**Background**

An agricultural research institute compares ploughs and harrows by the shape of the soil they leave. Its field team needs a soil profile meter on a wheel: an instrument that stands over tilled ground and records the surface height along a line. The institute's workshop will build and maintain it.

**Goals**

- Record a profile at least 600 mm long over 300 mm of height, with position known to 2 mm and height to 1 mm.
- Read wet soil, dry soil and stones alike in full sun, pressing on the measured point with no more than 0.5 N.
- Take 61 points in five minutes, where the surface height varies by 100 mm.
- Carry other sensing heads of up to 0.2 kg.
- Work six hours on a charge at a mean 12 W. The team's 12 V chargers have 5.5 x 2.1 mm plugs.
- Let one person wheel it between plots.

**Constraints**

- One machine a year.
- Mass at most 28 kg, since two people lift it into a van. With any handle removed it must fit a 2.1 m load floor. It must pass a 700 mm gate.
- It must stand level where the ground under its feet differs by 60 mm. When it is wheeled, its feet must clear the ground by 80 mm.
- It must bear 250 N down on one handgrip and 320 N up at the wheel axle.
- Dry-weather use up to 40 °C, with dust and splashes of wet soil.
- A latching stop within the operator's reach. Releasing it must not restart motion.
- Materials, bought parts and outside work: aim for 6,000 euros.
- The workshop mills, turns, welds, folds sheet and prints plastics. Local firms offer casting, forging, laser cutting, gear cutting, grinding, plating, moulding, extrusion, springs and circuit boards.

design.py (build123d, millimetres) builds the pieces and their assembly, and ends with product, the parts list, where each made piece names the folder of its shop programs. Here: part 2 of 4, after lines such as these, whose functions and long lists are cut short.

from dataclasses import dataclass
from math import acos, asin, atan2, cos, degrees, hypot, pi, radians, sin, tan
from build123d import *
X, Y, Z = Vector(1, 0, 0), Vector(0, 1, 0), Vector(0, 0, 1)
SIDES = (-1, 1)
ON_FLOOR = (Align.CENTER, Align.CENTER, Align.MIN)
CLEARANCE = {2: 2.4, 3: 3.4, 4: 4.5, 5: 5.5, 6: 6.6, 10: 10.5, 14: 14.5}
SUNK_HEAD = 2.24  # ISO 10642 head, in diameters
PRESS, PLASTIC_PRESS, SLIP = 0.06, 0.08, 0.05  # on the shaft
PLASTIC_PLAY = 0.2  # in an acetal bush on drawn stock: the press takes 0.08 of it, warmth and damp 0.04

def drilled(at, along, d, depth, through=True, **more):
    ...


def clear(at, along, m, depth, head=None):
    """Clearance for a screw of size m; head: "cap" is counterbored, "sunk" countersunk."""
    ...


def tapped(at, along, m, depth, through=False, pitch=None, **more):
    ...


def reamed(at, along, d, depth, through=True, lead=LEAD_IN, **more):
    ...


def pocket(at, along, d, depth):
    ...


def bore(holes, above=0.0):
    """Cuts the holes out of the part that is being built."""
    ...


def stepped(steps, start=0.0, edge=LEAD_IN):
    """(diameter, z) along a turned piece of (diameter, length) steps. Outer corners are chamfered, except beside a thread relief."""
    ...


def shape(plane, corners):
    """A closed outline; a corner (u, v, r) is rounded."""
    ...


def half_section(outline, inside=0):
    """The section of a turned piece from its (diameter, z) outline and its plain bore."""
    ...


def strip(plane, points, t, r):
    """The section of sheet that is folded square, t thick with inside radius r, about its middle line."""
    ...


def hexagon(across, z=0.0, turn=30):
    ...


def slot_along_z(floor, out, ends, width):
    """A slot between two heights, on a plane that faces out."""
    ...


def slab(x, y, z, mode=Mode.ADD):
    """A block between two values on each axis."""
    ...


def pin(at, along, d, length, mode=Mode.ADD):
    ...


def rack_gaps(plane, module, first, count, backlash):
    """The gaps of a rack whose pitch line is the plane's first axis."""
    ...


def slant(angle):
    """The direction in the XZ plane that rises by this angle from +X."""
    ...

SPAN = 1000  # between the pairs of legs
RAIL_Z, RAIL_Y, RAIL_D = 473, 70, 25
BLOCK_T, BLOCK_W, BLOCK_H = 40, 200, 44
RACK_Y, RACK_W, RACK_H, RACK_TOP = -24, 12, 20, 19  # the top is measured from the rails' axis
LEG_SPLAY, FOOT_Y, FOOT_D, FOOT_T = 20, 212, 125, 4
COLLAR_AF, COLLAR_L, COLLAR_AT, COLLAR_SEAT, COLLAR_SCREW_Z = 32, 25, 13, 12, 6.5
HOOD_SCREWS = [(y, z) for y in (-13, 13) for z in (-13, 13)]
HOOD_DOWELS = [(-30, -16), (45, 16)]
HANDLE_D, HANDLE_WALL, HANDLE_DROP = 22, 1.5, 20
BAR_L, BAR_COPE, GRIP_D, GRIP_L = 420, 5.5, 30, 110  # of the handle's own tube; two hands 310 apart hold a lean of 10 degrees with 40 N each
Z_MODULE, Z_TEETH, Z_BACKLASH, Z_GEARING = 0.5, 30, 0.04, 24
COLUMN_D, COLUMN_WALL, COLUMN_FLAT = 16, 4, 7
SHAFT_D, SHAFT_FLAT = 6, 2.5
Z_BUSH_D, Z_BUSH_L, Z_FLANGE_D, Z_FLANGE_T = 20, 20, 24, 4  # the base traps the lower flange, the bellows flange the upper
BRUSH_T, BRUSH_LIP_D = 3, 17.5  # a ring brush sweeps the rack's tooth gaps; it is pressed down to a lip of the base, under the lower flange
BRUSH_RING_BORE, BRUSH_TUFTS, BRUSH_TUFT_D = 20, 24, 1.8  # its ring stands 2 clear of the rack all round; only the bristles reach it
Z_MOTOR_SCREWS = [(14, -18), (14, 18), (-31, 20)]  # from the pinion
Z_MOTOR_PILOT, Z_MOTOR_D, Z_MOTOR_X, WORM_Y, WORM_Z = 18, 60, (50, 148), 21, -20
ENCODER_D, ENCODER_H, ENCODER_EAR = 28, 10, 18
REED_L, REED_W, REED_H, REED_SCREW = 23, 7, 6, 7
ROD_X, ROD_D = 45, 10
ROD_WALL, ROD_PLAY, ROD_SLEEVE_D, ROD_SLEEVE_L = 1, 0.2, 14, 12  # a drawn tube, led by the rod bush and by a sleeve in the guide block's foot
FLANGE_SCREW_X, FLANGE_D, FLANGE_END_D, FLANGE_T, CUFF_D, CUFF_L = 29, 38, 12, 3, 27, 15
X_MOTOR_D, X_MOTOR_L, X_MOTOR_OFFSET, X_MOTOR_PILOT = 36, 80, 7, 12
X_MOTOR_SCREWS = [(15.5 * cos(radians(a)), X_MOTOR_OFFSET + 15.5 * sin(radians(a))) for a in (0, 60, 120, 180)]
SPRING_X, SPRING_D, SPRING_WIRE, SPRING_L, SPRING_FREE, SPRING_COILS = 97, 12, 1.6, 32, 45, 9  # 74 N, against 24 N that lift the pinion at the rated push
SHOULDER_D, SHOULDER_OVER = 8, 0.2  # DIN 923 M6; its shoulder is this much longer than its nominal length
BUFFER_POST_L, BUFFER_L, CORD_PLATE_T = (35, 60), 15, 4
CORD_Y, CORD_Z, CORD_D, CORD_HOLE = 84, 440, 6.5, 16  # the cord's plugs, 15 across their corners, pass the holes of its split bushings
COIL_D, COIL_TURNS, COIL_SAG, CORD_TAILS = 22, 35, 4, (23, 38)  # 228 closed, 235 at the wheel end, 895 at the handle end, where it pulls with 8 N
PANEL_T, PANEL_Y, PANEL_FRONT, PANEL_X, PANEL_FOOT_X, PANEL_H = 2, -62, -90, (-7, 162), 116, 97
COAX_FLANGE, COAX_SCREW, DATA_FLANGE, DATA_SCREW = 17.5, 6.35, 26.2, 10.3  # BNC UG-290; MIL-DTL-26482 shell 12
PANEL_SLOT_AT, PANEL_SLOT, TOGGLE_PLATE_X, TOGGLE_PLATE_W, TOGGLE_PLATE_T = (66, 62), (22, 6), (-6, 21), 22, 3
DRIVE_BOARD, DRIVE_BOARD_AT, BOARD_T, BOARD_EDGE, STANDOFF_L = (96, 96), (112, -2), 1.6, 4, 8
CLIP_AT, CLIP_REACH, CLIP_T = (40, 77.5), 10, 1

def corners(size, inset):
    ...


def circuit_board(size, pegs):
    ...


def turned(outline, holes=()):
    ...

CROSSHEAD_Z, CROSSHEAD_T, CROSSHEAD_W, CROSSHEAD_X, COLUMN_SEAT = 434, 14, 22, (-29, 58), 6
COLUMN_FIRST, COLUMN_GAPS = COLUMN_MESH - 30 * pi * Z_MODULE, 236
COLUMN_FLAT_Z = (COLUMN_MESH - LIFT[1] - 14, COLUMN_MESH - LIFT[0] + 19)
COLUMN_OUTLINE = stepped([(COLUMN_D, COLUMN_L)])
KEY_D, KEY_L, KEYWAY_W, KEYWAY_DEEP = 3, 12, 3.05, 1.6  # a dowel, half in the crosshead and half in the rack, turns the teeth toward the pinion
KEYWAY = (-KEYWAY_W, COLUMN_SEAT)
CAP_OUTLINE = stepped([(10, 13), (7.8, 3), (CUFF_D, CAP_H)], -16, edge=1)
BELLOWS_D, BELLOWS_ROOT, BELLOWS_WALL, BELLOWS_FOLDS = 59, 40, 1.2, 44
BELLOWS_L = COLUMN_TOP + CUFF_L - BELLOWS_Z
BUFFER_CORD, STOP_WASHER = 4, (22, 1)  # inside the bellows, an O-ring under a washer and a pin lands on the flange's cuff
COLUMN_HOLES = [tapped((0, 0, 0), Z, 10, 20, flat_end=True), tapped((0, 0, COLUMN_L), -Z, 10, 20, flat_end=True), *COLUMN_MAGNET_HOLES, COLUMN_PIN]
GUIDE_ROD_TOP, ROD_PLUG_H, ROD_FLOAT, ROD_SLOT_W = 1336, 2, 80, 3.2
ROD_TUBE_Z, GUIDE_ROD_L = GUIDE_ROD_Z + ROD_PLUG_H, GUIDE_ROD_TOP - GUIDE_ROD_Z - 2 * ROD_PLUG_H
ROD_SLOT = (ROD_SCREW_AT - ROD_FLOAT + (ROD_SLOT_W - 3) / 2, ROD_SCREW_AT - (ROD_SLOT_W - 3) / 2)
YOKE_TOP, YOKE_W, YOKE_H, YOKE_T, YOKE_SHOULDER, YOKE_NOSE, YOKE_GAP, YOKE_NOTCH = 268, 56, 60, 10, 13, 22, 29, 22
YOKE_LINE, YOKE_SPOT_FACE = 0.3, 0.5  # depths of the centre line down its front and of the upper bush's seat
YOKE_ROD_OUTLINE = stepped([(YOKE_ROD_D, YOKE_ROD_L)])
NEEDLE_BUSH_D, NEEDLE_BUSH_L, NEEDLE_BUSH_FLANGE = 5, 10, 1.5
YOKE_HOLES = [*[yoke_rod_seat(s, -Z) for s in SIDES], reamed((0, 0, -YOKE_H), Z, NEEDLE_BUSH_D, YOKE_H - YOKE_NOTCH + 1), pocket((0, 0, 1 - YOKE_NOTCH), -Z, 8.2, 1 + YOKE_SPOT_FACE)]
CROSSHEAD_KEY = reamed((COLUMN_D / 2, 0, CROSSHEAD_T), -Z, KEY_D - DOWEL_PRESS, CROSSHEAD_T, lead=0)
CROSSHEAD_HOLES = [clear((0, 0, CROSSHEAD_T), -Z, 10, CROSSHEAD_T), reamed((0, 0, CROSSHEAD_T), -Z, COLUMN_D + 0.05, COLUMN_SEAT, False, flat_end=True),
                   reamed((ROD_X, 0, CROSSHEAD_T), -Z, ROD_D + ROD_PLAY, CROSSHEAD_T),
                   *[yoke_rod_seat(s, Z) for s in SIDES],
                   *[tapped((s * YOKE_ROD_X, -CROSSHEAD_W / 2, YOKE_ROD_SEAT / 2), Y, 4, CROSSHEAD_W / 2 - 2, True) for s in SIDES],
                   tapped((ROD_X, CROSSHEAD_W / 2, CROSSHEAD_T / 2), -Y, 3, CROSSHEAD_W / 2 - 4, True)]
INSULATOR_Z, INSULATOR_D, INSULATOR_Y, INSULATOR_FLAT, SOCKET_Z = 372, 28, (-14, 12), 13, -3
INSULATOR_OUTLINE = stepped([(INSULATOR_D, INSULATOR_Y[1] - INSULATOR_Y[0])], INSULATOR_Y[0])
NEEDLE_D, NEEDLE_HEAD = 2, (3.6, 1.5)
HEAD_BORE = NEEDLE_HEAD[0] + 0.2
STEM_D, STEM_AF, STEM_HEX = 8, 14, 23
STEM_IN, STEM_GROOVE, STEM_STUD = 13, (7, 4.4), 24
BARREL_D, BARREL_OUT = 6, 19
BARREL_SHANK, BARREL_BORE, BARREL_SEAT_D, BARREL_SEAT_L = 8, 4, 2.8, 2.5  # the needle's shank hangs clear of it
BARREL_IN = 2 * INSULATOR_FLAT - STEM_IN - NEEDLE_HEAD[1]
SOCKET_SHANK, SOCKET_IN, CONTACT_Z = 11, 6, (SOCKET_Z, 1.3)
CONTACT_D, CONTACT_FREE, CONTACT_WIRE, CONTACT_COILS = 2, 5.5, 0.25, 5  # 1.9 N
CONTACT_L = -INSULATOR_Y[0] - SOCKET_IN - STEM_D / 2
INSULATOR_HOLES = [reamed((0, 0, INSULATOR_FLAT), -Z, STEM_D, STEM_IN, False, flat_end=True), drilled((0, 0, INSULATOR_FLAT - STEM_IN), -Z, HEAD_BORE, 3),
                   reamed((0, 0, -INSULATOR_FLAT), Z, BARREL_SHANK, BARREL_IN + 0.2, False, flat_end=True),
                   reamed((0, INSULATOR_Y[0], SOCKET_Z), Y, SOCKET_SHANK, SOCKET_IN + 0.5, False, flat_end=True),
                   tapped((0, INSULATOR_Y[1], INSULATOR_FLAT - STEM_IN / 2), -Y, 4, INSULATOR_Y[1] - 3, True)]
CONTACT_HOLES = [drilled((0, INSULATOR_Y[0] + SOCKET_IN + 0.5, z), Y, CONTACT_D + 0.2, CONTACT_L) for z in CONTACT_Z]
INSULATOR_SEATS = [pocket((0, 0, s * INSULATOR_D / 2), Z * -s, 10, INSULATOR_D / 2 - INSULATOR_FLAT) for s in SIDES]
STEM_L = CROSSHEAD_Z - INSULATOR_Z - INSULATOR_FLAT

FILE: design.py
STEM_LAND = (STEM_IN - STEM_GROOVE[1]) / 2
STEM_OUTLINE = stepped([(STEM_D - SLIP, STEM_LAND), STEM_GROOVE, (STEM_D - SLIP, STEM_LAND + STEM_L - STEM_HEX), (STEM_AF + 4, STEM_HEX), (7.8, 3), (10, STEM_STUD - 3)], -STEM_IN, edge=0.3)
BARREL_Z = INSULATOR_Z - INSULATOR_FLAT
BARREL_OUTLINE = stepped([(BARREL_D, BARREL_OUT - 1.5), (9.6, 1.5), (BARREL_SHANK + PLASTIC_PRESS, BARREL_IN)], -BARREL_OUT, edge=0.4)  # the shank is knurled
BARREL_HOLES = [drilled((0, 0, -BARREL_OUT), Z, BARREL_BORE, BARREL_OUT + BARREL_IN - BARREL_SEAT_L - 1, False), drilled((0, 0, BARREL_IN), -Z, BARREL_SEAT_D, BARREL_SEAT_L + 1)]
PAD_Z, PAD_SIZE, PAD_T, PAD_TURN = 194, (36, 52), 3, 12
NEEDLE_LEAD, NEEDLE_THREAD, FOOT_NUT_H, FOOT_NUT_IN = 25, 30, 4, 1.8  # its domed foot lands before the pad on slopes to 38 degrees
NEEDLE_TIP, NEEDLE_TOP = PAD_Z - NEEDLE_LEAD, BARREL_Z + BARREL_IN + NEEDLE_HEAD[1]
NEEDLE_L = NEEDLE_TOP - NEEDLE_TIP - FOOT_NUT_H + FOOT_NUT_IN
NEEDLE_SPRING_D, NEEDLE_SPRING_WIRE, NEEDLE_SPRING_COILS = 3.4, 0.25, 30
NEEDLE_SPRING_L, NEEDLE_SPRING_FREE = 21.5, 27  # with the needle's weight, 0.33 N open the switch, and 0.4 N are reached in the 2 mm that the lift takes to stop
STEM_HOLES = [drilled((0, 0, -STEM_IN), Z, HEAD_BORE, NEEDLE_SPRING_L, False, sink=HEAD_BORE + 0.8, flat_end=True)]
NEEDLE_BUSH_OUTLINE = stepped([(8, NEEDLE_BUSH_FLANGE), (NEEDLE_BUSH_D + PLASTIC_PRESS, NEEDLE_BUSH_L)], -NEEDLE_BUSH_FLANGE, edge=0.3)
NEEDLE_BUSH_HOLES = [drilled((0, 0, NEEDLE_BUSH_L), -Z, NEEDLE_D + 0.2, NEEDLE_BUSH_L + NEEDLE_BUSH_FLANGE)]
NEEDLE_STROKE = YOKE_TOP - YOKE_H - NEEDLE_BUSH_FLANGE - PAD_Z - PAD_T - 1.6  # until the pad's nut meets the bush


def make_lift_rack():
    with BuildPart() as part:
        revolve(half_section(COLUMN_OUTLINE, COLUMN_D - 2 * COLUMN_WALL), Axis.Z)
        slab((COLUMN_FLAT, COLUMN_D), (-COLUMN_D, COLUMN_D), COLUMN_FLAT_Z, Mode.SUBTRACT)
        pitch_plane = Plane((COLUMN_FLAT - Z_MODULE, 0, 0), x_dir=Z, z_dir=Y)
        extrude(rack_gaps(pitch_plane, Z_MODULE, COLUMN_FIRST, COLUMN_GAPS, Z_BACKLASH), COLUMN_D, both=True, mode=Mode.SUBTRACT)
        extrude(slot_along_z(X * (COLUMN_D / 2 - KEYWAY_DEEP), X, KEYWAY, KEYWAY_W), COLUMN_D, mode=Mode.SUBTRACT)
        bore(COLUMN_HOLES)
    return part.part


def make_bellows_cap():
    return turned(CAP_OUTLINE)


def make_guide_rod():
    with BuildPart() as part:
        add(sleeve(ROD_D, ROD_D - 2 * ROD_WALL, GUIDE_ROD_L))
        extrude(slot_along_z(Vector(), Y, ROD_SLOT, ROD_SLOT_W), ROD_D, mode=Mode.SUBTRACT)
    return part.part


def crosshead_outline():
    with BuildSketch() as sketch:
        with Locations((sum(CROSSHEAD_X) / 2, 0)):
            RectangleRounded(CROSSHEAD_X[1] - CROSSHEAD_X[0], CROSSHEAD_W, 4)
    return sketch.sketch


def make_crosshead():
    with BuildPart() as part:
        extrude(crosshead_outline(), CROSSHEAD_T)
        bore([CROSSHEAD_KEY, *CROSSHEAD_HOLES])
    return part.part


def make_stem():
    with BuildPart() as part:
        revolve(half_section(STEM_OUTLINE), Axis.Z)
        extrude(hexagon(STEM_AF, turn=0), 2 * STEM_L, both=True, mode=Mode.INTERSECT)
        bore(STEM_HOLES)
    return part.part


def make_yoke_rod():
    return turned(YOKE_ROD_OUTLINE)


def yoke_outline():
    half = [(YOKE_GAP / 2, -YOKE_NOTCH, YOKE_GAP / 2 - 1), (YOKE_GAP / 2, 0), (YOKE_W / 2, 0), (YOKE_W / 2, -YOKE_SHOULDER), (YOKE_NOSE / 2, -YOKE_H)]
    return shape(Plane.XZ, half + [(-c[0], *c[1:]) for c in half[::-1]])


def make_yoke():
    with BuildPart() as part:
        extrude(yoke_outline(), YOKE_T / 2, both=True)
        front = -YOKE_T / 2
        extrude(shape(Plane.XY, [(-YOKE_LINE, front), (YOKE_LINE, front), (0, front + YOKE_LINE)]), -YOKE_H, mode=Mode.SUBTRACT)
        bore(YOKE_HOLES)
    return part.part


def make_needle_bush():
    return turned(NEEDLE_BUSH_OUTLINE, NEEDLE_BUSH_HOLES)


def make_insulator():
    with BuildPart() as part:
        revolve(half_section(INSULATOR_OUTLINE).rotate(Axis.X, -90), Axis.Y)
        bore(INSULATOR_SEATS)
        bore(INSULATOR_HOLES + CONTACT_HOLES)
    return part.part


def make_needle_barrel():
    return turned(BARREL_OUTLINE, BARREL_HOLES)


def make_needle():
    with BuildPart() as part:
        pin((0, 0, 0), Z, NEEDLE_D, NEEDLE_L)
        pin((0, 0, NEEDLE_L), -Z, *NEEDLE_HEAD)
    return part.part


def make_needle_pad():
    with BuildPart() as part:
        with BuildSketch():
            RectangleRounded(*PAD_SIZE, 2)
            Circle(CLEARANCE[2] / 2, mode=Mode.SUBTRACT)
        extrude(amount=PAD_T)
    return part.part


def sleeve(d, inside, length):
    with BuildPart() as part:
        with BuildSketch():
            Circle(d / 2)
            Circle(inside / 2, mode=Mode.SUBTRACT)
        extrude(amount=length)
    return part.part


def make_needle_spring():
    return sleeve(NEEDLE_SPRING_D, NEEDLE_SPRING_D - 2 * NEEDLE_SPRING_WIRE, NEEDLE_SPRING_L)


def make_contact_spring():
    return sleeve(CONTACT_D, CONTACT_D - 2 * CONTACT_WIRE, CONTACT_L)


def make_drive_spring():
    return sleeve(SPRING_D, SPRING_D - 2 * SPRING_WIRE, SPRING_L)


# ================================================================ HOOD (origin on its top, at the end block)
HOOD_L, HOOD_H, HOOD_T, HOOD_EAR = 415, 217, 2, (37, 20)
HOOD_X, HOOD_Z = SPAN + BLOCK_T / 2, RAIL_Z + BLOCK_H / 2 + HOOD_T
HOOD_OUT, HOOD_IN = BLOCK_W / 2, BLOCK_W / 2 - HOOD_T
SLOT_X, SLOT_L, SLOT_W = 241, 152, 72
KEYHOLE_X, KEYHOLE_Z, KEYHOLE_D, KEYHOLE_W, KEYHOLE_L = (89, 370), -22, 11, 5.5, 14
PIVOT = Vector(19, 0, -69)
ELBOW_AT, ELBOW_TURN, ELBOW_Z = (46, -58), 142, 9
CLEAT_AT, CLEAT_D, CLEAT_L, CLEAT_HEAD = (145, -15), 14, 128, (52, 26, 14)
MAIN_FUSE_AT, MAIN_SWITCH_AT, CHARGE_AT = (95, -90), (130, -90), (125, -150)  # on the far wall
LOGGER_AT, LOGGER_CASE, LOGGER_WALL, LOGGER_R = (227, -162), (126, 100, 34), 3, 5
LOGGER_BOARD, LOGGER_BOARD_AT, LOGGER_SCREWS = (100, 64), (0, -13, 5), [(s * 54.5, y) for s in SIDES for y in (-36, 14)]
GASKET_T, GASKET_GAP, GASKET_W = 3, 2, 5  # the screws' posts stop the case's rim this far from the wall
WALL_T, JACK_RAIL_Y, JACK_RAIL_T = 4, 37, 10
BATTERY, BATTERY_X, TRAY_T, TRAY_Z, TRAY_W, TRAY_BACK, TRAY_LIP = (94, 151, 65), 57, 2, -216, 186, 50, 16  # the tray stays 5 from each wall, beside the welds
STRAP_W, STRAP_T, STRAP_SCREW_Y, BATTERY_PAD_T, BATTERY_SQUEEZE, BATTERY_PLAY = 25, 2, 86, 5, 1.6, 0.5
BATTERY_Z = TRAY_Z + TRAY_T + BATTERY_PAD_T - BATTERY_SQUEEZE
RIVET_X, RIVET_D, RIVET_Z = 152, 3, (-11, -102, -193)
RIVETS = [(-1, z) for z in RIVET_Z] + [(1, z) for z in (-35, *RIVET_Z[1:])]  # side, height
ROOF_RIVET_Y = (-76, 0, 76)
DOUBLER = (17, 180)  # under the top, where the bulkhead is open
BULKHEAD_T, BULKHEAD_X, BULKHEAD_Z, BULKHEAD_NOTCH, BULKHEAD_WINDOW = 1.5, (143, 160), (-215, -5), -26, (62, -175)
GROMMET_AT, GROMMET_D, GROMMET_BORE = (80, -130), 20, 16  # in the bulkhead, and in line with it in the logger case
GROMMET_CABLES = {"plus": (4, -1.5, 2.5), "minus": (0.5, -4.5, 2.5), "cord": (0, 3.5, CORD_D), "probe": (-4, -1.5, 3)}  # y and z from its middle, and diameter
LOGGER_PLUGS = {"battery": -26, "probe": -6, "cord": 20}  # along the board's top edge
STRAP_H = BATTERY_Z - TRAY_Z - TRAY_T + BATTERY[2] + STRAP_T
TRAY_SCREWS = [(s * 35, TRAY_Z + 35) for s in SIDES]


def on_far_wall(x, z):
    return Vector(x, HOOD_OUT, z)


RIVET_HOLES = [drilled((RIVET_X, s * HOOD_OUT, z), Y * -s, RIVET_D + 0.1, HOOD_T + BULKHEAD_T) for s, z in RIVETS]
ROOF_RIVET_HOLES = [drilled((RIVET_X, y, 0), -Z, RIVET_D + 0.1, HOOD_T + BULKHEAD_T) for y in ROOF_RIVET_Y]
PIVOT_SCREW_HOLES = [clear(PIVOT + Y * s * HOOD_OUT, Y * -s, 6, HOOD_T) for s in SIDES]
HOOD_HOLES = [PIVOT_SCREW_HOLES[0], drilled((*ELBOW_AT, 0), -Z, 10.2, HOOD_T), *RIVET_HOLES[:3], *ROOF_RIVET_HOLES]
FAR_WALL_HOLES = [PIVOT_SCREW_HOLES[1], *[drilled(on_far_wall(*at), -Y, d, HOOD_T) for at, d in ((CLEAT_AT, CLEAT_D + 0.5), (CHARGE_AT, 8.2), (MAIN_FUSE_AT, 12.2), (MAIN_SWITCH_AT, 6.2))],
                  *[clear(on_far_wall(LOGGER_AT[0] + x, LOGGER_AT[1] + z), -Y, 3, HOOD_T) for x, z in LOGGER_SCREWS], *RIVET_HOLES[3:]]


def hood_ear(side):
    """It reaches under the end block, beside the leg."""
    top = -HOOD_T - BLOCK_H - 1
    return shape(Plane.XZ.offset(-side * (HOOD_OUT - HOOD_T / 2)), [(0, top), (-HOOD_EAR[0], top), (-HOOD_EAR[0], top - 3), (0, top - HOOD_EAR[1])])


def keyholes():
    with BuildSketch(Plane.XZ) as sketch:
        with Locations(*[(x, KEYHOLE_Z) for x in KEYHOLE_X]):
            Circle(KEYHOLE_D / 2)
            with Locations((0, -KEYHOLE_L / 2)):
                SlotCenterToCenter(KEYHOLE_L, KEYHOLE_W, rotation=90)
    return sketch.sketch


def make_hood():
    """Top and near wall. The far wall is welded on, since so deep a channel would strike the brake's ram."""
    mid = HOOD_OUT - HOOD_T / 2
    with BuildPart() as part:
        extrude(strip(Plane.YZ, [(-mid, -HOOD_H), (-mid, -HOOD_T / 2), (HOOD_OUT, -HOOD_T / 2)], HOOD_T, HOOD_T), HOOD_L, dir=X)
        extrude(hood_ear(-1), HOOD_T / 2, both=True)
        with BuildSketch():
            with Locations((SLOT_X, 0)):
                SlotOverall(SLOT_L, SLOT_W)
        extrude(amount=-HOOD_T, mode=Mode.SUBTRACT)
        extrude(keyholes(), HOOD_OUT, both=True, mode=Mode.SUBTRACT)
        bore(HOOD_HOLES)
    return part.part


def make_far_wall():
    with BuildPart() as part:
        slab((0, HOOD_L), (HOOD_IN, HOOD_OUT), (-HOOD_H, -HOOD_T))
        extrude(hood_ear(1), HOOD_T / 2, both=True)
        extrude(keyholes(), HOOD_OUT, both=True, mode=Mode.SUBTRACT)
        bore(FAR_WALL_HOLES)
    return part.part


BULKHEAD_HOLES = [drilled((BULKHEAD_X[0], *GROMMET_AT), X, GROMMET_D, BULKHEAD_T), *RIVET_HOLES]


def make_bulkhead():
    """It ties the hood's walls together between battery and wheel; fork and jack pass through its window."""
    t, (low, high), (half, sill) = BULKHEAD_T, BULKHEAD_Z, BULKHEAD_WINDOW
    web, flange = BULKHEAD_X[0] + t / 2, HOOD_IN - t / 2
    with BuildPart() as part:
        extrude(strip(Plane.XY.offset(low), [(BULKHEAD_X[1], -flange), (web, -flange), (web, flange), (BULKHEAD_X[1], flange)], t, t), high - low, dir=Z)
        window = [(-half, 0), (-half, sill, 15), (half, sill, 15), (half, BULKHEAD_NOTCH), (HOOD_OUT, BULKHEAD_NOTCH), (HOOD_OUT, 0)]
        extrude(shape(Plane.YZ, window), HOOD_L, dir=X, mode=Mode.SUBTRACT)
        bore(BULKHEAD_HOLES)
    return part.part


def make_doubler():
    with BuildPart() as part:
        with BuildSketch(Plane.XY.offset(-HOOD_T)):
            with Locations((RIVET_X, 0)):
                RectangleRounded(*DOUBLER, 3)
        extrude(amount=-BULKHEAD_T)
        bore(ROOF_RIVET_HOLES)
    return part.part


def on_wall(y, height):
    return Vector(WALL_T, y, height - HOOD_Z)


WALL_HOLES = [*[clear(on_wall(y, RAIL_Z + z), -X, 6, WALL_T) for y, z in HOOD_SCREWS], *[drilled(on_wall(y, RAIL_Z + z), -X, 4.2, WALL_T) for y, z in HOOD_DOWELS],
              *[clear((WALL_T, y, z), -X, 4, WALL_T) for y, z in TRAY_SCREWS], drilled(on_wall(CORD_Y, CORD_Z), -X, CORD_HOLE, WALL_T)]


def make_end_wall():
    with BuildPart() as part:
        extrude(shape(Plane.YZ, [(-HOOD_IN, -HOOD_H), (HOOD_IN, -HOOD_H), (HOOD_IN, -HOOD_T), (-HOOD_IN, -HOOD_T, 2 * HOOD_T)]), WALL_T, dir=X)
        bore(WALL_HOLES)
    return part.part


TRAY_HOLES = [*[drilled((WALL_T, y, z), X, 5.4, TRAY_T) for y, z in TRAY_SCREWS], *[clear((BATTERY_X, s * STRAP_SCREW_Y, TRAY_Z), Z, 4, TRAY_T) for s in SIDES]]


def make_battery_tray():
    back, lip, floor = WALL_T + TRAY_T / 2, BATTERY_X + (BATTERY[0] + TRAY_T) / 2 + BATTERY_PLAY, TRAY_Z + TRAY_T / 2
    with BuildPart() as part:
        extrude(strip(Plane.XZ, [(back, TRAY_Z + TRAY_BACK), (back, floor), (lip, floor), (lip, TRAY_Z + TRAY_LIP)], TRAY_T, TRAY_T), TRAY_W / 2, both=True)
        bore(TRAY_HOLES)
    return part.part


def make_battery_strap():
    leg, top = (BATTERY[1] + STRAP_T) / 2 + BATTERY_PLAY, STRAP_H - STRAP_T / 2
    half = [(TRAY_W / 2, STRAP_T / 2), (leg, STRAP_T / 2), (leg, top)]
    with BuildPart() as part:
        extrude(strip(Plane.YZ, half + [(-y, z) for y, z in half[::-1]], STRAP_T, STRAP_T), STRAP_W / 2, both=True)
        bore([drilled((0, s * STRAP_SCREW_Y, 0), Z, 5.4, STRAP_T) for s in SIDES])
    return part.part


def make_battery_pad():
    with BuildPart() as part:
        with BuildSketch():
            RectangleRounded(BATTERY[0] - 10, BATTERY[1] - 10, 5)
        extrude(amount=BATTERY_PAD_T)
    return part.part


def make_logger_board():
    return circuit_board(LOGGER_BOARD, [LOGGER_PLUGS["cord"]])


LOGGER_BOARD_POSTS = [Vector(LOGGER_BOARD_AT) + Vector(x, y, BOARD_T) for x, y in corners(LOGGER_BOARD, BOARD_EDGE)]
LOGGER_INLET = Vector(-LOGGER_CASE[0] / 2, GROMMET_AT[1] - LOGGER_AT[1], HOOD_IN - GROMMET_AT[0])


def make_logger_case():
    """Its rim presses on a gasket on the hood's wall; the plugs pass through the hole in its end, which a split grommet then seals."""
    (length, width, depth), w = LOGGER_CASE, LOGGER_WALL
    posts = LOGGER_BOARD_POSTS + [Vector(at) for at in LOGGER_SCREWS]
    with BuildPart() as part:
        with BuildSketch(Plane.XY.offset(GASKET_GAP)):
            RectangleRounded(length, width, LOGGER_R)
        extrude(amount=depth - GASKET_GAP)
        with BuildSketch():
            RectangleRounded(length - 2 * w, width - 2 * w, LOGGER_R - w)
        extrude(amount=depth - w, mode=Mode.SUBTRACT)
        for at in posts:
            pin(at, Z, 7.5, depth - w - at.Z)
        bore([drilled(LOGGER_INLET, X, GROMMET_D, w), *[pocket(at, Z, 2.3, 11) for at in posts]])
    return part.part


def make_logger_gasket():
    length, width = (side - LOGGER_WALL for side in LOGGER_CASE[:2])
    with BuildPart() as part:
        with BuildSketch():
            RectangleRounded(length + GASKET_W, width + GASKET_W, GASKET_W + 1)
            RectangleRounded(length - GASKET_W, width - GASKET_W, 1, mode=Mode.SUBTRACT)
        extrude(amount=GASKET_T)
    return part.part


CLEAT_STUDS, CLEAT_IN = (9, 14), HOOD_OUT - JACK_RAIL_Y - JACK_RAIL_T  # it passes the far wall and screws into the jack rail
CLEAT_OUTLINE = stepped([(6, CLEAT_STUDS[0] - 1.5), (4.6, 1.5), (CLEAT_D, CLEAT_IN + CLEAT_L), (4.6, 1.5), (6, CLEAT_STUDS[1] - 1.5)], -CLEAT_IN - CLEAT_STUDS[0])
CLEAT_HEAD_HOLES = [tapped((0, 0, CLEAT_HEAD[2]), -Z, 6, CLEAT_HEAD[2], True)]


def make_cleat_post():
    return turned(CLEAT_OUTLINE)


def cleat_head_outline():
    with BuildSketch() as sketch:
        RectangleRounded(*CLEAT_HEAD[:2], 5)
    return sketch.sketch


def make_cleat_head():
    with BuildPart() as part:
        extrude(cleat_head_outline(), CLEAT_HEAD[2])
        bore(CLEAT_HEAD_HOLES)
    return part.part


# ================================================================ FORK, JACK AND WHEEL
ARM_L, ARM_DROP, ARM_W, ARM_T = 492, 21, 25, 5
HUB_W, AXLE_D = 100, 10  # cycle front hub, 100 over the locknuts, axle M10 x 1
HOOP_AT, HOOP_H, HOOP_W, HOOP_T, HOOP_R, HOOP_SPAN = 425, 315, 16, 4, 6, HUB_W + ARM_T
FORK_TUBE_D, FORK_TUBE_WALL, FORK_BUSH_D, PIVOT_D = 18, 1.5, 14, 10
JACK_AT, JACK_RISE = 148, 52
JACK_THREAD, JACK_STROKE, JACK_BAR_D, JACK_NECK_D, JACK_BLOCK, JACK_BARREL = 12, 35, 26, 16, 16, 26  # 104 at the wheel, of which legs that are run out 30 in the field leave 74
THRUST_D, THRUST_H, THRUST_RING, WELD_ROOM = 21, 5, 1.5, 2.5
JACK_RAIL_H, JACK_ROOT_T, JACK_ROOT_W, JACK_ROOT_SCREW_Z, END_PLAY = 40, 12, 100, (-12, 0, 12), 0.2
FORK_AT = Vector(HOOD_X, 0, HOOD_Z) + PIVOT
ARM_WAY, JACK_WAY = slant(-ARM_DROP), slant(JACK_RISE)
NUT_AT, AXLE_AT = FORK_AT + ARM_WAY * JACK_AT, FORK_AT + ARM_WAY * ARM_L
JACK_L = (RAIL_Z - NUT_AT.Z) / JACK_WAY.Z
TRUNNION_AT = NUT_AT + JACK_WAY * JACK_L
JACK_RAIL_X = WALL_T + JACK_ROOT_T
JACK_RAIL_L = TRUNNION_AT.X - HOOD_X - JACK_RAIL_X
CRANK_D, CRANK_STEM, CRANK_THROW, CRANK_GRIP, CRANK_PIN_Z, CRANK_WALL = 20, 130, 61, 30, 42, 5  # 9 N lift the frame with the thread greased, 18 N dry: fingertips turn it, and its elbow clears the hood by 27, so that it pinches none
SPINDLE_D, JOURNAL_D, TAIL_D, TAIL_END = 17, 12, 9.7, 50
CRANK_START = JACK_BLOCK / 2 + 2 * SLIP

ARM_HOLES = [reamed((0, 0, ARM_T), -Z, FORK_BUSH_D, ARM_T, lead=0), reamed((JACK_AT, 0, ARM_T), -Z, SHOULDER_D, ARM_T, lead=0)]
FORK_BUSH_L = HOOD_IN - HUB_W / 2 - ARM_T - END_PLAY
FORK_BUSH_OUTLINE = stepped([(FORK_BUSH_D + PLASTIC_PRESS, 12), (16, FORK_BUSH_L)], -12)
FORK_BUSH_HOLES = [reamed((0, 0, FORK_BUSH_L), -Z, PIVOT_D + PLASTIC_PLAY, FORK_BUSH_L + 12)]
PIVOT_OUTLINE = stepped([(PIVOT_D, 2 * HOOD_IN)], -HOOD_IN)
PIVOT_HOLES = [tapped((0, 0, s * HOOD_IN), Z * -s, 6, 12) for s in SIDES]
JACK_RAIL_HOLES = [reamed((JACK_RAIL_L, 0, JACK_RAIL_T), -Z, JOURNAL_D, JACK_RAIL_T), tapped((CLEAT_AT[0] - JACK_RAIL_X, HOOD_Z + CLEAT_AT[1] - RAIL_Z, JACK_RAIL_T), -Z, 6, JACK_RAIL_T, True),
                   *[tapped((0, z, JACK_RAIL_T / 2), X, 5, 11) for z in JACK_ROOT_SCREW_Z]]
JACK_ROOT_HOLES = [*[clear((JACK_ROOT_T, y, z), -X, 6, JACK_ROOT_T) for y, z in HOOD_SCREWS],
                   *[clear((0, s * (JACK_RAIL_Y + JACK_RAIL_T / 2), z), X, 5, JACK_ROOT_T, "cap") for s in SIDES for z in JACK_ROOT_SCREW_Z]]


def cross_bar_outline(half, journal=0):
    end = [(JOURNAL_D - SLIP, journal)] * bool(journal) + [(JACK_NECK_D, half - JACK_BARREL / 2)]
    return stepped([*end, (JACK_BAR_D, JACK_BARREL), *end[::-1]], -half - journal)


NUT_HALF = HUB_W / 2 - 0.1
NUT_OUTLINE, TRUNNION_OUTLINE = cross_bar_outline(NUT_HALF), cross_bar_outline(JACK_RAIL_Y - 0.5, JACK_RAIL_T + 0.5)
NUT_HOLES = [*[tapped((0, 0, s * NUT_HALF), Z * -s, 6, 11) for s in SIDES], tapped((JACK_BLOCK / 2, 0, 0), -X, JACK_THREAD, JACK_BLOCK, True)]
TRUNNION_HOLES = [reamed((JACK_BLOCK / 2, 0, 0), -X, JOURNAL_D, JACK_BLOCK)]
CASTLE_H, CASTLE_BODY, STOP_PIN_AT = 15, 10, 11.7  # castle nut DIN 935 M12
SPINDLE_STOP = -JACK_L - JACK_BLOCK / 2 - JACK_STROKE
SPINDLE_END = SPINDLE_STOP - CASTLE_H - 2
SPINDLE_THREAD_L = -JACK_L + JACK_BLOCK / 2 - SPINDLE_END
SPINDLE_OUTLINE = stepped([(JACK_THREAD, SPINDLE_THREAD_L - 3), (9.4, 3), (SPINDLE_D, JACK_L - JACK_BLOCK - THRUST_H), (JOURNAL_D - SLIP, THRUST_H + JACK_BLOCK + 2 * SLIP), (TAIL_D, TAIL_END - CRANK_START)], SPINDLE_END, edge=0.8)
SPINDLE_HOLES = [drilled((0, -JACK_THREAD / 2, SPINDLE_STOP - STOP_PIN_AT), Y, 3, JACK_THREAD), drilled((0, -TAIL_D / 2, CRANK_PIN_Z), Y, 3, TAIL_D)]
CRANK_HOLES = [drilled((0, -CRANK_D / 2, CRANK_PIN_Z), Y, 3, CRANK_D)]


def make_fork_arm():
    with BuildPart() as part:
        with BuildSketch():
            with Locations((ARM_L / 2, 0)):
                SlotCenterToCenter(ARM_L, ARM_W)
            with Locations((ARM_L, -ARM_W / 2)):
                SlotCenterToCenter(ARM_W, AXLE_D + 0.3, rotation=90, mode=Mode.SUBTRACT)
        extrude(amount=ARM_T)
        bore(ARM_HOLES)
    return part.part


def make_fork_tube():
    return sleeve(FORK_TUBE_D, FORK_TUBE_D - 2 * FORK_TUBE_WALL, HUB_W)


def make_hoop():
    leg, top = HOOP_SPAN / 2, HOOP_H - HOOP_T / 2
    with BuildPart() as part:
        extrude(strip(Plane.YZ, [(-leg, 0), (-leg, top), (leg, top), (leg, 0)], HOOP_T, HOOP_R), HOOP_W / 2, both=True)
    return part.part


def make_fork_bush():
    return turned(FORK_BUSH_OUTLINE, FORK_BUSH_HOLES)


def make_pivot_axle():
    return turned(PIVOT_OUTLINE, PIVOT_HOLES)


def make_jack_rail():
    half, end = JACK_RAIL_H / 2, JACK_RAIL_L + 15
    with BuildPart() as part:
        extrude(shape(Plane.XY, [(0, -half), (20, -half), (end, -13, 8), (end, half, 8), (0, half)]), JACK_RAIL_T)
        with BuildSketch():
            SlotCenterPoint((68, 1), (105, 1), 16)
        extrude(amount=JACK_RAIL_T, mode=Mode.SUBTRACT)
        bore(JACK_RAIL_HOLES)
    return part.part

def make_jack_root():
    """It takes the wheel's moment from the jack rails to the end block, and clamps the hood's end wall. Its chamfer clears the weld."""
    with BuildPart() as part:
        slab((0, JACK_ROOT_T), (-JACK_ROOT_W / 2, JACK_ROOT_W / 2), (-JACK_RAIL_H / 2, JACK_RAIL_H / 2))
        chamfer(part.edges().filter_by(Axis.Y).group_by(Axis.Z)[-1].sort_by(Axis.X)[0], WELD_ROOM)
        bore(JACK_ROOT_HOLES)
    return part.part


def cross_bar(outline, holes):
    with BuildPart() as part:
        revolve(half_section(outline), Axis.Z)
        Box(JACK_BLOCK, 2 * JACK_BAR_D, 2 * HUB_W, mode=Mode.INTERSECT)
        bore(holes)
    return part.part


def make_jack_nut():
    return cross_bar(NUT_OUTLINE, NUT_HOLES)


def make_jack_trunnion():
    return cross_bar(TRUNNION_OUTLINE, TRUNNION_HOLES)


def make_jack_spindle():
    return turned(SPINDLE_OUTLINE, SPINDLE_HOLES)


def mitred_tube(start, end, start_mitre, end_mitre, holes=()):
    """Tube along Z; a mitre of 45 degrees makes the end longer (+1) or shorter (-1) on the +X side."""
    with BuildPart() as part:
        with BuildSketch(Plane.XY.offset(start - CRANK_D)):
            Circle(CRANK_D / 2)
            Circle(CRANK_D / 2 - CRANK_WALL, mode=Mode.SUBTRACT)
        extrude(amount=end - start + 2 * CRANK_D)
        split(bisect_by=Plane((0, 0, start), z_dir=(start_mitre, 0, 1)), keep=Keep.TOP)
        split(bisect_by=Plane((0, 0, end), z_dir=(-end_mitre, 0, 1)), keep=Keep.BOTTOM)
        if holes:
            bore(holes)
    return part.part


def make_crank_stem():
    return mitred_tube(CRANK_START, CRANK_STEM, 0, -1, CRANK_HOLES)


def make_crank_arm():
    return mitred_tube(0, CRANK_THROW, 1, -1)


def make_crank_grip():
    return mitred_tube(0, CRANK_GRIP, 1, 0)


# ---------------------------------------------------------------- the bought wheel, axis along Z
TYRE_R, TYRE_W, STUD_R, STUD_D, RIM_R, RIM_IN, RIM_W, RIM_T = 250, 38, 231, 14, 216, 201, 26, 1.8
SPOKES, SPOKE_D, SPOKE_PHASE, SPOKE_CROSS = 36, 2, 4, 60
HUB_PCD, HUB_FLANGE_D, HUB_FLANGE_Z, HUB_CUP_D, HUB_HALF, AXLE_L = 44, 52, (29, 32), 24, 38, 136
NIPPLE_D, NIPPLE_L, NIPPLE_R = 4, 13, RIM_IN + RIM_T + 0.6


def mirrored(half):
    return half + [(c[0], -c[1], *c[2:]) for c in half[::-1]]


def make_tyre():
    seat = RIM_W / 2 - RIM_T
    with BuildPart() as part:
        revolve(shape(Plane.XZ, mirrored([(RIM_R - 8, seat), (RIM_R, seat), (RIM_R, RIM_W / 2 + 1), (RIM_R + 3, TYRE_W / 2, 3), (TYRE_R, TYRE_W / 2, 7)])), Axis.Z)
        stud = Solid.revolve(Face(Wire([Edge.make_line((0, 0, -1), (STUD_D / 2 + 1, 0, -1)), Edge.make_three_point_arc((STUD_D / 2 + 1, 0, -1), (STUD_D / 4 + 1, 0, 1.6), (0, 0, 2.5)), Edge.make_line((0, 0, 2.5), (0, 0, -1))])), 360, Axis.Z)
        add([Rot(0, 0, 5 + 360 * k / SPOKES) * Rot(flip, 0, 0) * Pos(STUD_R, 0, TYRE_W / 2) * stud for k in range(SPOKES) for flip in (0, 180)])
    return part.part


def make_rim():
    half, t = RIM_W / 2, RIM_T
    outside = [(RIM_IN, 6), (RIM_IN + 4, half, 3), (RIM_R, half)]
    inside = [(RIM_R, half - t), (RIM_R - 8, half - t), (RIM_R - 8, 8), (RIM_IN + t, 5)]
    with BuildPart() as part:
        revolve(shape(Plane.XZ, mirrored(outside + inside)), Axis.Z)
        ways = [X.rotate(Axis.Z, SPOKE_PHASE + 360 * k / SPOKES) for k in range(SPOKES)]
        bore([drilled(way * (RIM_IN - 1), way, NIPPLE_D + 1.2, 4) for way in ways])
    return part.part


def make_hub_shell():
    near, far = HUB_FLANGE_Z
    half = [(20, 18), (32, 26), (32, near), (HUB_FLANGE_D, near), (HUB_FLANGE_D, far), (32, far), (30, HUB_HALF), (HUB_CUP_D, HUB_HALF), (HUB_CUP_D, 30), (12, 27)]
    with BuildPart() as part:
        revolve(shape(Plane.XZ, mirrored([(d / 2, z) for d, z in half])), Axis.Z)
        bore([drilled((X * HUB_PCD / 2).rotate(Axis.Z, SPOKE_PHASE + 360 * k / SPOKES) + Z * near * (-1) ** k, Z * (-1) ** k, SPOKE_D + 0.2, far - near) for k in range(SPOKES)])
    return part.part


def make_hub_axle():
    """The axle with its cones and locknuts."""
    cone = HUB_CUP_D - 0.1
    half = [(AXLE_D, 27), (11.9, 27.05), (cone, 30.05), (cone, HUB_HALF + 1), (17, HUB_HALF + 3), (17, HUB_W / 2), (AXLE_D, HUB_W / 2), (AXLE_D, AXLE_L / 2 - 0.6), (AXLE_D - 1.2, AXLE_L / 2)]
    with BuildPart() as part:
        revolve(half_section([(d, -z) for d, z in half[::-1]] + half), Axis.Z)
        for z in (HUB_W / 2 - 5, -HUB_W / 2):
            extrude(hexagon(17.2, z), 5)
    return part.part


def spoke_ends(outer):
    """The elbow and the nipple's seat of a spoke that leaves the outer or the inner face of the +Z flange."""
    z = HUB_FLANGE_Z[1] + 3.4 if outer else HUB_FLANGE_Z[0] - 2.2
    return (X * HUB_PCD / 2).rotate(Axis.Z, SPOKE_CROSS if outer else -SPOKE_CROSS) + Z * z, X * NIPPLE_R


def spoke(outer):
    elbow, seat = spoke_ends(outer)
    head, up = Vector(elbow.X, elbow.Y, HUB_FLANGE_Z[0 if outer else 1]), Z if outer else -Z
    with BuildPart() as part:
        with BuildLine() as path:
            FilletPolyline(head, elbow, seat, radius=1.6)
        with BuildSketch(Plane(head, z_dir=up)):
            Circle(SPOKE_D / 2)
        sweep(path=path.line)
        pin(head, -up, 3.6, 0.7)
    return part.part


def make_nipple():
    with BuildPart() as part:
        revolve(half_section([(NIPPLE_D, -NIPPLE_L), (NIPPLE_D, 0), (6, 0.3), (6, 1.5), (4, 2.2)], SPOKE_D), Axis.Z)
    return part.part


# ================================================================ BOUGHT PARTS
def screw(m, length, head, key=None):
    """Origin under the head, shank toward -Z. head: (diameter, z) from the bearing face up; key: across flats, depth."""
    tip = min(0.12 * m, 0.6)
    with BuildPart() as part:
        revolve(half_section([(m - 2 * tip, -length), (m, tip - length), *head]), Axis.Z)
        if key:
            extrude(hexagon(key[0], head[-1][1]), -key[1], mode=Mode.SUBTRACT)
    return part.part


def cap_screw(m, length):
    d, key = {2: (3.8, 1.5), 3: (5.5, 2.5), 4: (7, 3), 5: (8.5, 4), 6: (10, 5)}[m]
    return screw(m, length, [(m, 0), (d, 0), (d, 0.9 * m), (0.9 * d, m)], (key, 0.55 * m))


def button_screw(m, length):
    d, h = 1.9 * m, 0.55 * m
    return screw(m, length, [(m, 0), (d, 0), (d, 0.15 * h), (0.9 * d, 0.4 * h), (0.41 * d + 0.4, h)], (0.62 * m, 0.6 * h))


def sunk_screw(m, length):
    return screw(m, length, [(m, -0.62 * m), (SUNK_HEAD * m, 0)], (0.6 * m, 0.44 * m))


def set_screw(m, length):
    return screw(m, length, [(m, 0)], (m / 2, 0.39 * length))


def pan_screw(m, length, d, h):
    with BuildPart() as part:
        add(screw(m, length, [(m, 0), (d, 0), (d, 0.43 * h), (0.85 * d, 0.78 * h), (0.6 * d, h)]))
        for turn in (45, 135):
            with Locations(Pos(0, 0, h) * Rot(0, 0, turn)):
                Box(0.55 * d, 0.13 * d, 1.1 * h, mode=Mode.SUBTRACT)
    return part.part


def hex_bolt(length):
    with BuildPart() as part:
        add(screw(6, length, [(6, 0)]))
        extrude(hexagon(10), 4)
    return part.part


def shoulder_screw(grip):
    """DIN 923 M6: origin on the shoulder's end, which bears on the work."""
    top = grip + SHOULDER_OVER
    with BuildPart() as part:
        add(screw(6, 9, [(6, 0), (SHOULDER_D - 0.04, 0), (SHOULDER_D - 0.04, top), (13, top), (13, top + 2.5), (12, top + 3.1)]))
        slab((-7, 7), (-0.8, 0.8), (top + 1.5, top + 4), Mode.SUBTRACT)
    return part.part


def nut(m, across, height):
    with BuildPart() as part:
        extrude(hexagon(across), height)
        pin((0, 0, 0), Z, m, height, Mode.SUBTRACT)
    return part.part


def make_castle_nut():
    with BuildPart() as part:
        extrude(hexagon(18), CASTLE_BODY)
        pin((0, 0, 0), Z, 16, CASTLE_H)
        with Locations(*[Pos(0, 0, CASTLE_BODY) * Rot(0, 0, turn) for turn in (0, 60, 120)]):
            Box(20, 3.5, CASTLE_H, align=ON_FLOOR, mode=Mode.SUBTRACT)
        pin((0, 0, 0), Z, JACK_THREAD, CASTLE_H, Mode.SUBTRACT)
    return part.part


def make_wing_nut():
    with BuildPart() as part:
        revolve(half_section([(12, 0), (9.6, 7.8)]), Axis.Z)
        extrude(shape(Plane.XZ, [(5, 2.8), (15, 13.8), (10.2, 15.6), (3.2, 7.5), (-3.2, 7.5), (-10.2, 15.6), (-15, 13.8), (-5, 2.8)]), 1.2, both=True)
        pin((0, 0, 0), Z, 6, 16, Mode.SUBTRACT)
    return part.part


def clinch_nut(m, shank, body, height):
    with BuildPart() as part:
        revolve(half_section([(shank, -0.9), (shank, 0), (body, 0), (body, height)], m), Axis.Z)
    return part.part


def spacer(m, across, length, stud):
    """A male and female hexagon spacer; the stud points to -Z."""
    with BuildPart() as part:
        extrude(hexagon(across), length)
        pin((0, 0, 0), -Z, m, stud)
        pin((0, 0, length), -Z, m, 10, Mode.SUBTRACT)
    return part.part


def dowel(d, length):
    return turned(stepped([(d, length)], edge=0.1 * d))


def magnet(d, length):
    return turned(stepped([(d, length)], edge=0.2))


def make_rack_brush():
    tips = (COLUMN_D + SLIP) / 2
    with BuildPart() as part:
        add(turned(stepped([(Z_FLANGE_D + PLASTIC_PRESS, BRUSH_T)]), [drilled((0, 0, 0), Z, BRUSH_RING_BORE, BRUSH_T)]))
        for way in (X.rotate(Axis.Z, 360 * k / BRUSH_TUFTS) for k in range(BRUSH_TUFTS)):
            pin(way * tips + Z * BRUSH_T / 2, way, BRUSH_TUFT_D, (BRUSH_RING_BORE + Z_FLANGE_D) / 4 - tips)
    return part.part


def make_o_ring():
    with BuildPart() as part:
        Torus((COLUMN_D - 1 + BUFFER_CORD) / 2, BUFFER_CORD / 2)
    return part.part


def grommet(inside, d, sheet, lip=2):
    """inside: its bore, or the (x, y, diameter) of each cable that it seals."""
    flange, ways = d + 2 * lip, inside if isinstance(inside, list) else [(0, 0, inside)]
    return turned([(flange - 1, -lip), (flange, 0), (d, 0), (d, sheet), (flange, sheet), (flange - 1, sheet + lip)], [drilled((x, y, -lip), Z, way, sheet + 2 * lip) for x, y, way in ways])


def tube_plug(d, wall, head, length):
    stem = d - 2 * wall + 0.2
    return turned([(stem - 1, -length), (stem, 2 - length), (stem, 0), (d - 0.5, 0), (d - 0.5, head - 1), (d - 3, head)], [pocket((0, 0, -length), Z, stem - 4.2, length)])


def make_dome_nut():
    with BuildPart() as part:
        extrude(hexagon(4), 1.6)
        pin((0, 0, 0), Z, 3.8, FOOT_NUT_H - 1.9)
        with Locations((0, 0, FOOT_NUT_H - 1.9)):
            Sphere(1.9)
        pin((0, 0, 0), Z, NEEDLE_D, 2.4, Mode.SUBTRACT)
    return part.part


def rivet(d, grip):
    """A round head at each end."""
    head = [(1.75 * d, 0), (1.5 * d, 0.27 * d), (0.95 * d, 0.5 * d), (0.3 * d, 0.6 * d)]
    return turned([(w, -grip - z) for w, z in head[::-1]] + [(d, -grip), (d, 0)] + head)


BUSHING_HEAD, BUSHING_NOSE, CORD_GRIP = 4, 4, 10


def make_cord_bushing():
    """Its two halves close on the cord and snap into the sheet, whose face is z = 0."""
    back, shank = -CORD_PLATE_T, CORD_HOLE - 0.1
    outline = [(shank - 3, back - BUSHING_NOSE), (CORD_HOLE + 1, back - 0.5), (CORD_HOLE + 1, back), (shank, back), (shank, 0), (CORD_HOLE + 3, 0), (CORD_HOLE + 3, BUSHING_HEAD - 1), (CORD_HOLE + 1, BUSHING_HEAD)]
    return turned(outline, [drilled((0, 0, BUSHING_HEAD), -Z, CORD_D - 0.1, BUSHING_HEAD - back + BUSHING_NOSE)])


def cable_clip(d):
    """Origin under its screw; the cable runs along X."""
    r = d / 2 + CLIP_T
    with BuildPart() as part:
        slab((-5, 5), (-5, CLIP_REACH), (0, 2 * CLIP_T))
        pin((-5, CLIP_REACH, r), X, 2 * r, 10)
        pin((-5, CLIP_REACH, r), X, d, 10, Mode.SUBTRACT)
        bore([clear((0, 0, 2 * CLIP_T), -Z, 4, 2 * CLIP_T)])
    return part.part


def make_coiled_cord(length):
    """A whole number of turns that hang, toward -X, between two tails on the axis of the bushings."""
    wire, coil = CORD_D / 2 - 0.2, length - sum(CORD_TAILS)
    with BuildPart() as part:
        with BuildLine() as path:
            turns = Helix(coil / COIL_TURNS, coil, COIL_D / 2, center=(-COIL_SAG, 0, CORD_TAILS[0]))
        with BuildSketch(Plane(turns @ 0, z_dir=turns % 0)):
            Circle(wire)
        sweep(path=path.line, is_frenet=True)
        for end, way, knee, tail in ((Z * 0, Z, turns @ 0, CORD_TAILS[0]), (Z * length, -Z, turns @ 1, CORD_TAILS[1])):
            heel = end + way * (tail - 9)
            pin(end, way, CORD_D, tail - 9)
            pin(knee, heel - knee, 2 * wire - 0.4, (heel - knee).length)
            with Locations(knee, heel):
                Sphere(wire + 0.4)
    return part.part


def make_bellows():
    w, pitch, tight = BELLOWS_WALL, (BELLOWS_L - 2 * CUFF_L) / BELLOWS_FOLDS, CUFF_D - 1
    folds = [(BELLOWS_D if k % 2 else BELLOWS_ROOT, CUFF_L + k * pitch / 2) for k in range(1, 2 * BELLOWS_FOLDS)]
    outside = [(CUFF_D + 4, 0), (CUFF_D + 4, CUFF_L), *folds, (CUFF_D + 4, BELLOWS_L - CUFF_L), (CUFF_D + 4, BELLOWS_L)]
    inside = [(tight, 0), (tight, CUFF_L + w / 2), *[(d - 4 * w, z) for d, z in folds], (tight, BELLOWS_L - CUFF_L - w / 2), (tight, BELLOWS_L)]
    with BuildPart() as part:
        revolve(shape(Plane.XZ, [(d / 2, z) for d, z in outside + inside[::-1]]), Axis.Z)
        for side in SIDES:
            pin((side * 10, 19, CUFF_L), Z, 4, pitch / 2, Mode.SUBTRACT)  # breather holes under the lowest fold
    return part.part


def make_grip():
    with BuildPart() as part:
        revolve(half_section([(GRIP_D + 4, -GRIP_L), (GRIP_D + 4, 4 - GRIP_L), (GRIP_D - 2, 8 - GRIP_L), (GRIP_D, -GRIP_L / 2), (GRIP_D - 1, 0), (GRIP_D - 7, 4)]), Axis.Z)
        pin((0, 0, 0), -Z, HANDLE_D - 0.6, GRIP_L, Mode.SUBTRACT)
    return part.part


def output_shaft(length, wheel):
    """A gearmotor's shaft along +Z from its face, flat on +X, with the last wheel of its gearing."""
    with BuildPart() as part:
        revolve(half_section([(wheel, -14), (wheel, -8), (SHAFT_D, -8), (SHAFT_D, length - 0.4), (SHAFT_D - 0.8, length)]), Axis.Z)
        slab((SHAFT_FLAT, SHAFT_D), (-SHAFT_D, SHAFT_D), (5, length), Mode.SUBTRACT)
    return part.part


def gear_room(wheel):
    return half_section([(wheel + 1, -14.05), (wheel + 1, -7.95), (SHAFT_D + 0.04, -7.95), (SHAFT_D + 0.04, 6)])


def make_traverse_motor():
    """Spur gearmotor; its shaft lies off its middle, and points to +Z."""
    with BuildPart() as part:
        pin((0, X_MOTOR_OFFSET, 0), -Z, X_MOTOR_D, 26)
        pin((0, X_MOTOR_OFFSET, 0), -Z, X_MOTOR_D - 2, X_MOTOR_L - 3)
        pin((0, X_MOTOR_OFFSET, 0), -Z, 12, X_MOTOR_L)
        pin((0, 0, 0), Z, X_MOTOR_PILOT - 0.04, 4)
        revolve(gear_room(16), Axis.Z, mode=Mode.SUBTRACT)
        bore([pocket((u, v, 0), -Z, 3, 7) for u, v in X_MOTOR_SCREWS])
    return part.part


def make_lift_motor():
    """Worm gearmotor: the motor lies along +X, the shaft points to +Z."""
    front, back = Z_MOTOR_X
    can = [(26, front - 12), (Z_MOTOR_D, front), (Z_MOTOR_D, back - 5), (Z_MOTOR_D - 3, back - 3), (Z_MOTOR_D - 14, back - 1.5), (16, back - 1.5), (13, back + 1)]
    with BuildPart() as part:
        pin((0, 0, -5), -Z, 52, 32)
        pin((0, 0, 0), -Z, 26, 6)
        pin((0, 0, 0), Z, Z_MOTOR_PILOT - 0.04, 3)
        pin((-28, WORM_Z, -WORM_Y), X, 24, front + 28)
        revolve(half_section(can).rotate(Axis.Y, 90).moved(Pos(0, WORM_Z, -WORM_Y)), Axis((0, WORM_Z, -WORM_Y), X))
        for u, v in Z_MOTOR_SCREWS:
            pin((u, v, 0), -Z, 10, 16)
            with Locations(Pos(u / 2, v / 2, -11) * Rot(0, 0, degrees(atan2(v, u)))):
                Box(hypot(u, v), 6, 8)
        revolve(gear_room(32), Axis.Z, mode=Mode.SUBTRACT)
        bore([pocket((u, v, 0), -Z, 4, 10) for u, v in Z_MOTOR_SCREWS])
    return part.part


def make_encoder():
    with BuildPart() as part:
        pin((0, 0, 0), Z, ENCODER_D, ENCODER_H)
        with BuildSketch():
            SlotCenterToCenter(2 * ENCODER_EAR, 8)
        extrude(amount=3)
        revolve(half_section([(10.1, 0), (10.1, 3.95), (24, 3.95), (24, 5.05), (10.1, 5.05), (10.1, ENCODER_H)]), Axis.Z, mode=Mode.SUBTRACT)
        bore([clear((s * ENCODER_EAR, 0, 3), -Z, 3, 3) for s in SIDES])
    return part.part


def make_encoder_disc():
    with BuildPart() as part:
        revolve(half_section([(10, 1), (10, 4), (23, 4), (23, 5), (10, 5), (10, ENCODER_H - 1)], SHAFT_D), Axis.Z)
    return part.part


def make_limit_switch():
    """Flanged reed switch; the reed lies along X on the +Y side of the screws."""
    with BuildPart() as part:
        slab((-REED_L / 2, REED_L / 2), (-REED_W / 2, REED_W / 2), (0, REED_H / 2))
        slab((-REED_L / 2, REED_L / 2), (REED_W / 2, 1.5 * REED_W), (0, REED_H))
        bore([clear((s * REED_SCREW, 0, REED_H / 2), -Z, 3, REED_H / 2) for s in SIDES])
    return part.part


# Panel parts: the panel's face is z = 0, and the body lies below it.
def make_fuse_holder():
    return turned([(1.5, -32), (1.5, -27), (10, -27), (10, -10), (12, -10), (12, 0), (15, 0), (15, 3), (13, 3), (14, 14), (12, 16)])


def make_toggle_switch():
    with BuildPart() as part:
        revolve(half_section([(6, -PANEL_T), (6, 6), (2.7, 6), (3.3, 14.5), (1.5, 15.7)]), Axis.Z)
        slab((-6.5, 6.5), (-4, 4), (-13, -PANEL_T))
        slab((-5, 5), (-0.4, 0.4), (-18, -13))
    return part.part


def make_toggle_plate():
    with BuildPart() as part:
        with BuildSketch():
            with Locations((sum(TOGGLE_PLATE_X) / 2, 0)):
                RectangleRounded(TOGGLE_PLATE_X[1] - TOGGLE_PLATE_X[0], TOGGLE_PLATE_W, 1.5)
            Circle(3.1, mode=Mode.SUBTRACT)
        extrude(amount=TOGGLE_PLATE_T)
    return part.part


START_BEZEL, START_CAP = (24, 21, 18), 16


def make_start_bezel():
    with BuildPart() as part:
        Box(*START_BEZEL, align=ON_FLOOR)
        revolve(half_section([(14, -24), (14, -10), (16, -10), (16, 0)]), Axis.Z)
        slab((-START_CAP / 2, START_CAP / 2), (-START_CAP / 2, START_CAP / 2), (START_BEZEL[2] - 5, START_BEZEL[2]), Mode.SUBTRACT)
    return part.part


def make_start_cap():
    with BuildPart() as part:
        slab((-START_CAP / 2, START_CAP / 2), (-START_CAP / 2, START_CAP / 2), (START_BEZEL[2] - 5, START_BEZEL[2] + 0.5))
    return part.part


def make_stop_button():
    return turned([(21, -34), (21, -12), (22, -12), (22, 0), (29, 0), (29, 9), (18, 9), (18, 16), (38, 19), (38, 25), (28, 29)])


def make_charging_socket():
    return turned([(6.5, -13), (6.5, -8), (8, -8), (8, 0), (10, 0), (10, 2)], [pocket((0, 0, 2), -Z, 5.7, 10)])


def flanged_socket(flange, reach, m, outline, mouth):
    with BuildPart() as part:
        with BuildSketch():
            RectangleRounded(flange, flange, 2)
        extrude(amount=2)
        revolve(half_section(outline), Axis.Z)
        bore([pocket((0, 0, outline[-1][1]), -Z, *mouth), *[clear((u * reach, v * reach, 2), -Z, m, 2) for u in SIDES for v in SIDES]])
    return part.part


DATA_NOSE, DATA_INSERT = 18, (15, 6)


def make_coax_socket():
    return flanged_socket(COAX_FLANGE, COAX_SCREW, 2, [(2, -8), (2, -4), (10, -4), (10, 2), (11, 2), (11, 7), (9.6, 7), (9.6, 18)], (7, 5))


def make_data_socket():
    return flanged_socket(DATA_FLANGE, DATA_SCREW, 3, [(18, -12), (18, 2), (19, 2), (19, DATA_NOSE)], DATA_INSERT)


def make_data_insert():
    with BuildPart() as part:
        pin((0, 0, DATA_NOSE - DATA_INSERT[1]), Z, DATA_INSERT[0], DATA_INSERT[1] - 0.5)
        with Locations((0, 0, DATA_NOSE)):
            with PolarLocations(4.5, 6):
                Hole(0.8, 4)
    return part.part


BNC_D, BNC_NOSE, BNC_PLUG_L = 9.6, 14, 32  # BNC to IEC 61169-8


BNC_INSERT_D, BNC_INSERT_L = 6, 16


def make_probe_socket():
    """The shell, with a knurled shank. Shell and centre pin end flush, each on a contact spring."""
    shank = SOCKET_SHANK + PLASTIC_PRESS
    return turned([(shank - 0.4, -SOCKET_IN), (shank, 0.5 - SOCKET_IN), (shank, 0), (12.5, 0), (12.5, 2), (BNC_D, 2), (BNC_D, BNC_NOSE)], [drilled((0, 0, BNC_NOSE), -Z, BNC_INSERT_D, BNC_NOSE + SOCKET_IN)])


def make_elbow_socket():
    with BuildPart() as part:
        slab((-6.5, 6.5), (-6.5, 6.5), (0, ELBOW_Z + 6.5))
        revolve(half_section([(2, -14), (2, -9), (10, -9), (10, 0)]), Axis.Z)
        pin((0, 0, ELBOW_Z), X, BNC_D, 6.5 + BNC_NOSE)
    return part.part


def make_bnc_plug():
    with BuildPart() as part:
        revolve(half_section([(14, 0), (14.5, 1), (14.5, 6), (12.5, 6), (12.5, 9), (14.5, 9), (14.5, 14), (11, 15), (11, 22), (7, 24), (5, BNC_PLUG_L)]), Axis.Z)
        pin((0, 0, 0), Z, BNC_D, 10, Mode.SUBTRACT)
    return part.part


BATTERY_TABS = [(60, 22), (60, 48)]


def make_battery():
    """It lies on its side, with the tabs toward +X."""
    with BuildPart() as part:
        Box(*BATTERY, align=ON_FLOOR)
        fillet(part.edges().filter_by(Axis.X), 2)
        for y, z in BATTERY_TABS:
            slab((BATTERY[0] / 2, BATTERY[0] / 2 + 7), (y - 2.4, y + 2.4), (z - 0.4, z + 0.4))
    return part.part


# ================================================================ PLACES
def facing(at, z, x=None):
    """A place whose +Z points along z."""
    return Location(Plane(Vector(at), x_dir=x, z_dir=z))


def head_places(place, holes, lift=0.0):
    """Where the screws for these holes sit: on the face, or on the floor of the counterbore."""
    return [place * facing(h.at + h.along * ((h.seat[1] if h.seat else 0) - lift), -h.along) for h in holes]


def pick(holes, kind, d):
    return [h for h in holes if h.kind == kind and h.d == d]


HANDLE_BLOCK, WHEEL_BLOCK = Pos(0, 0, RAIL_Z), Pos(SPAN, 0, RAIL_Z)
BLOCKS = ((HANDLE_BLOCK, 1), (WHEEL_BLOCK, -1))
RACK = Pos(SPAN / 2, RACK_Y, RAIL_Z)
LEG_CORNERS = [(x, side) for x in (0, SPAN) for side in SIDES]
FEET = [Pos(x, side * FOOT_Y, 0) * Rot(0, 0, 90 + 90 * side) for x, side in LEG_CORNERS]
LEGS = [foot * Pos(0, 0, FOOT_T) * Rot(-LEG_SPLAY, 0, 0) for foot in FEET]
COLLARS = [leg * Pos(0, 0, COLLAR_AT) * Rot(0, 0, 90 if (x == 0) == (side < 0) else -90) for leg, (x, side) in zip(LEGS, LEG_CORNERS)]
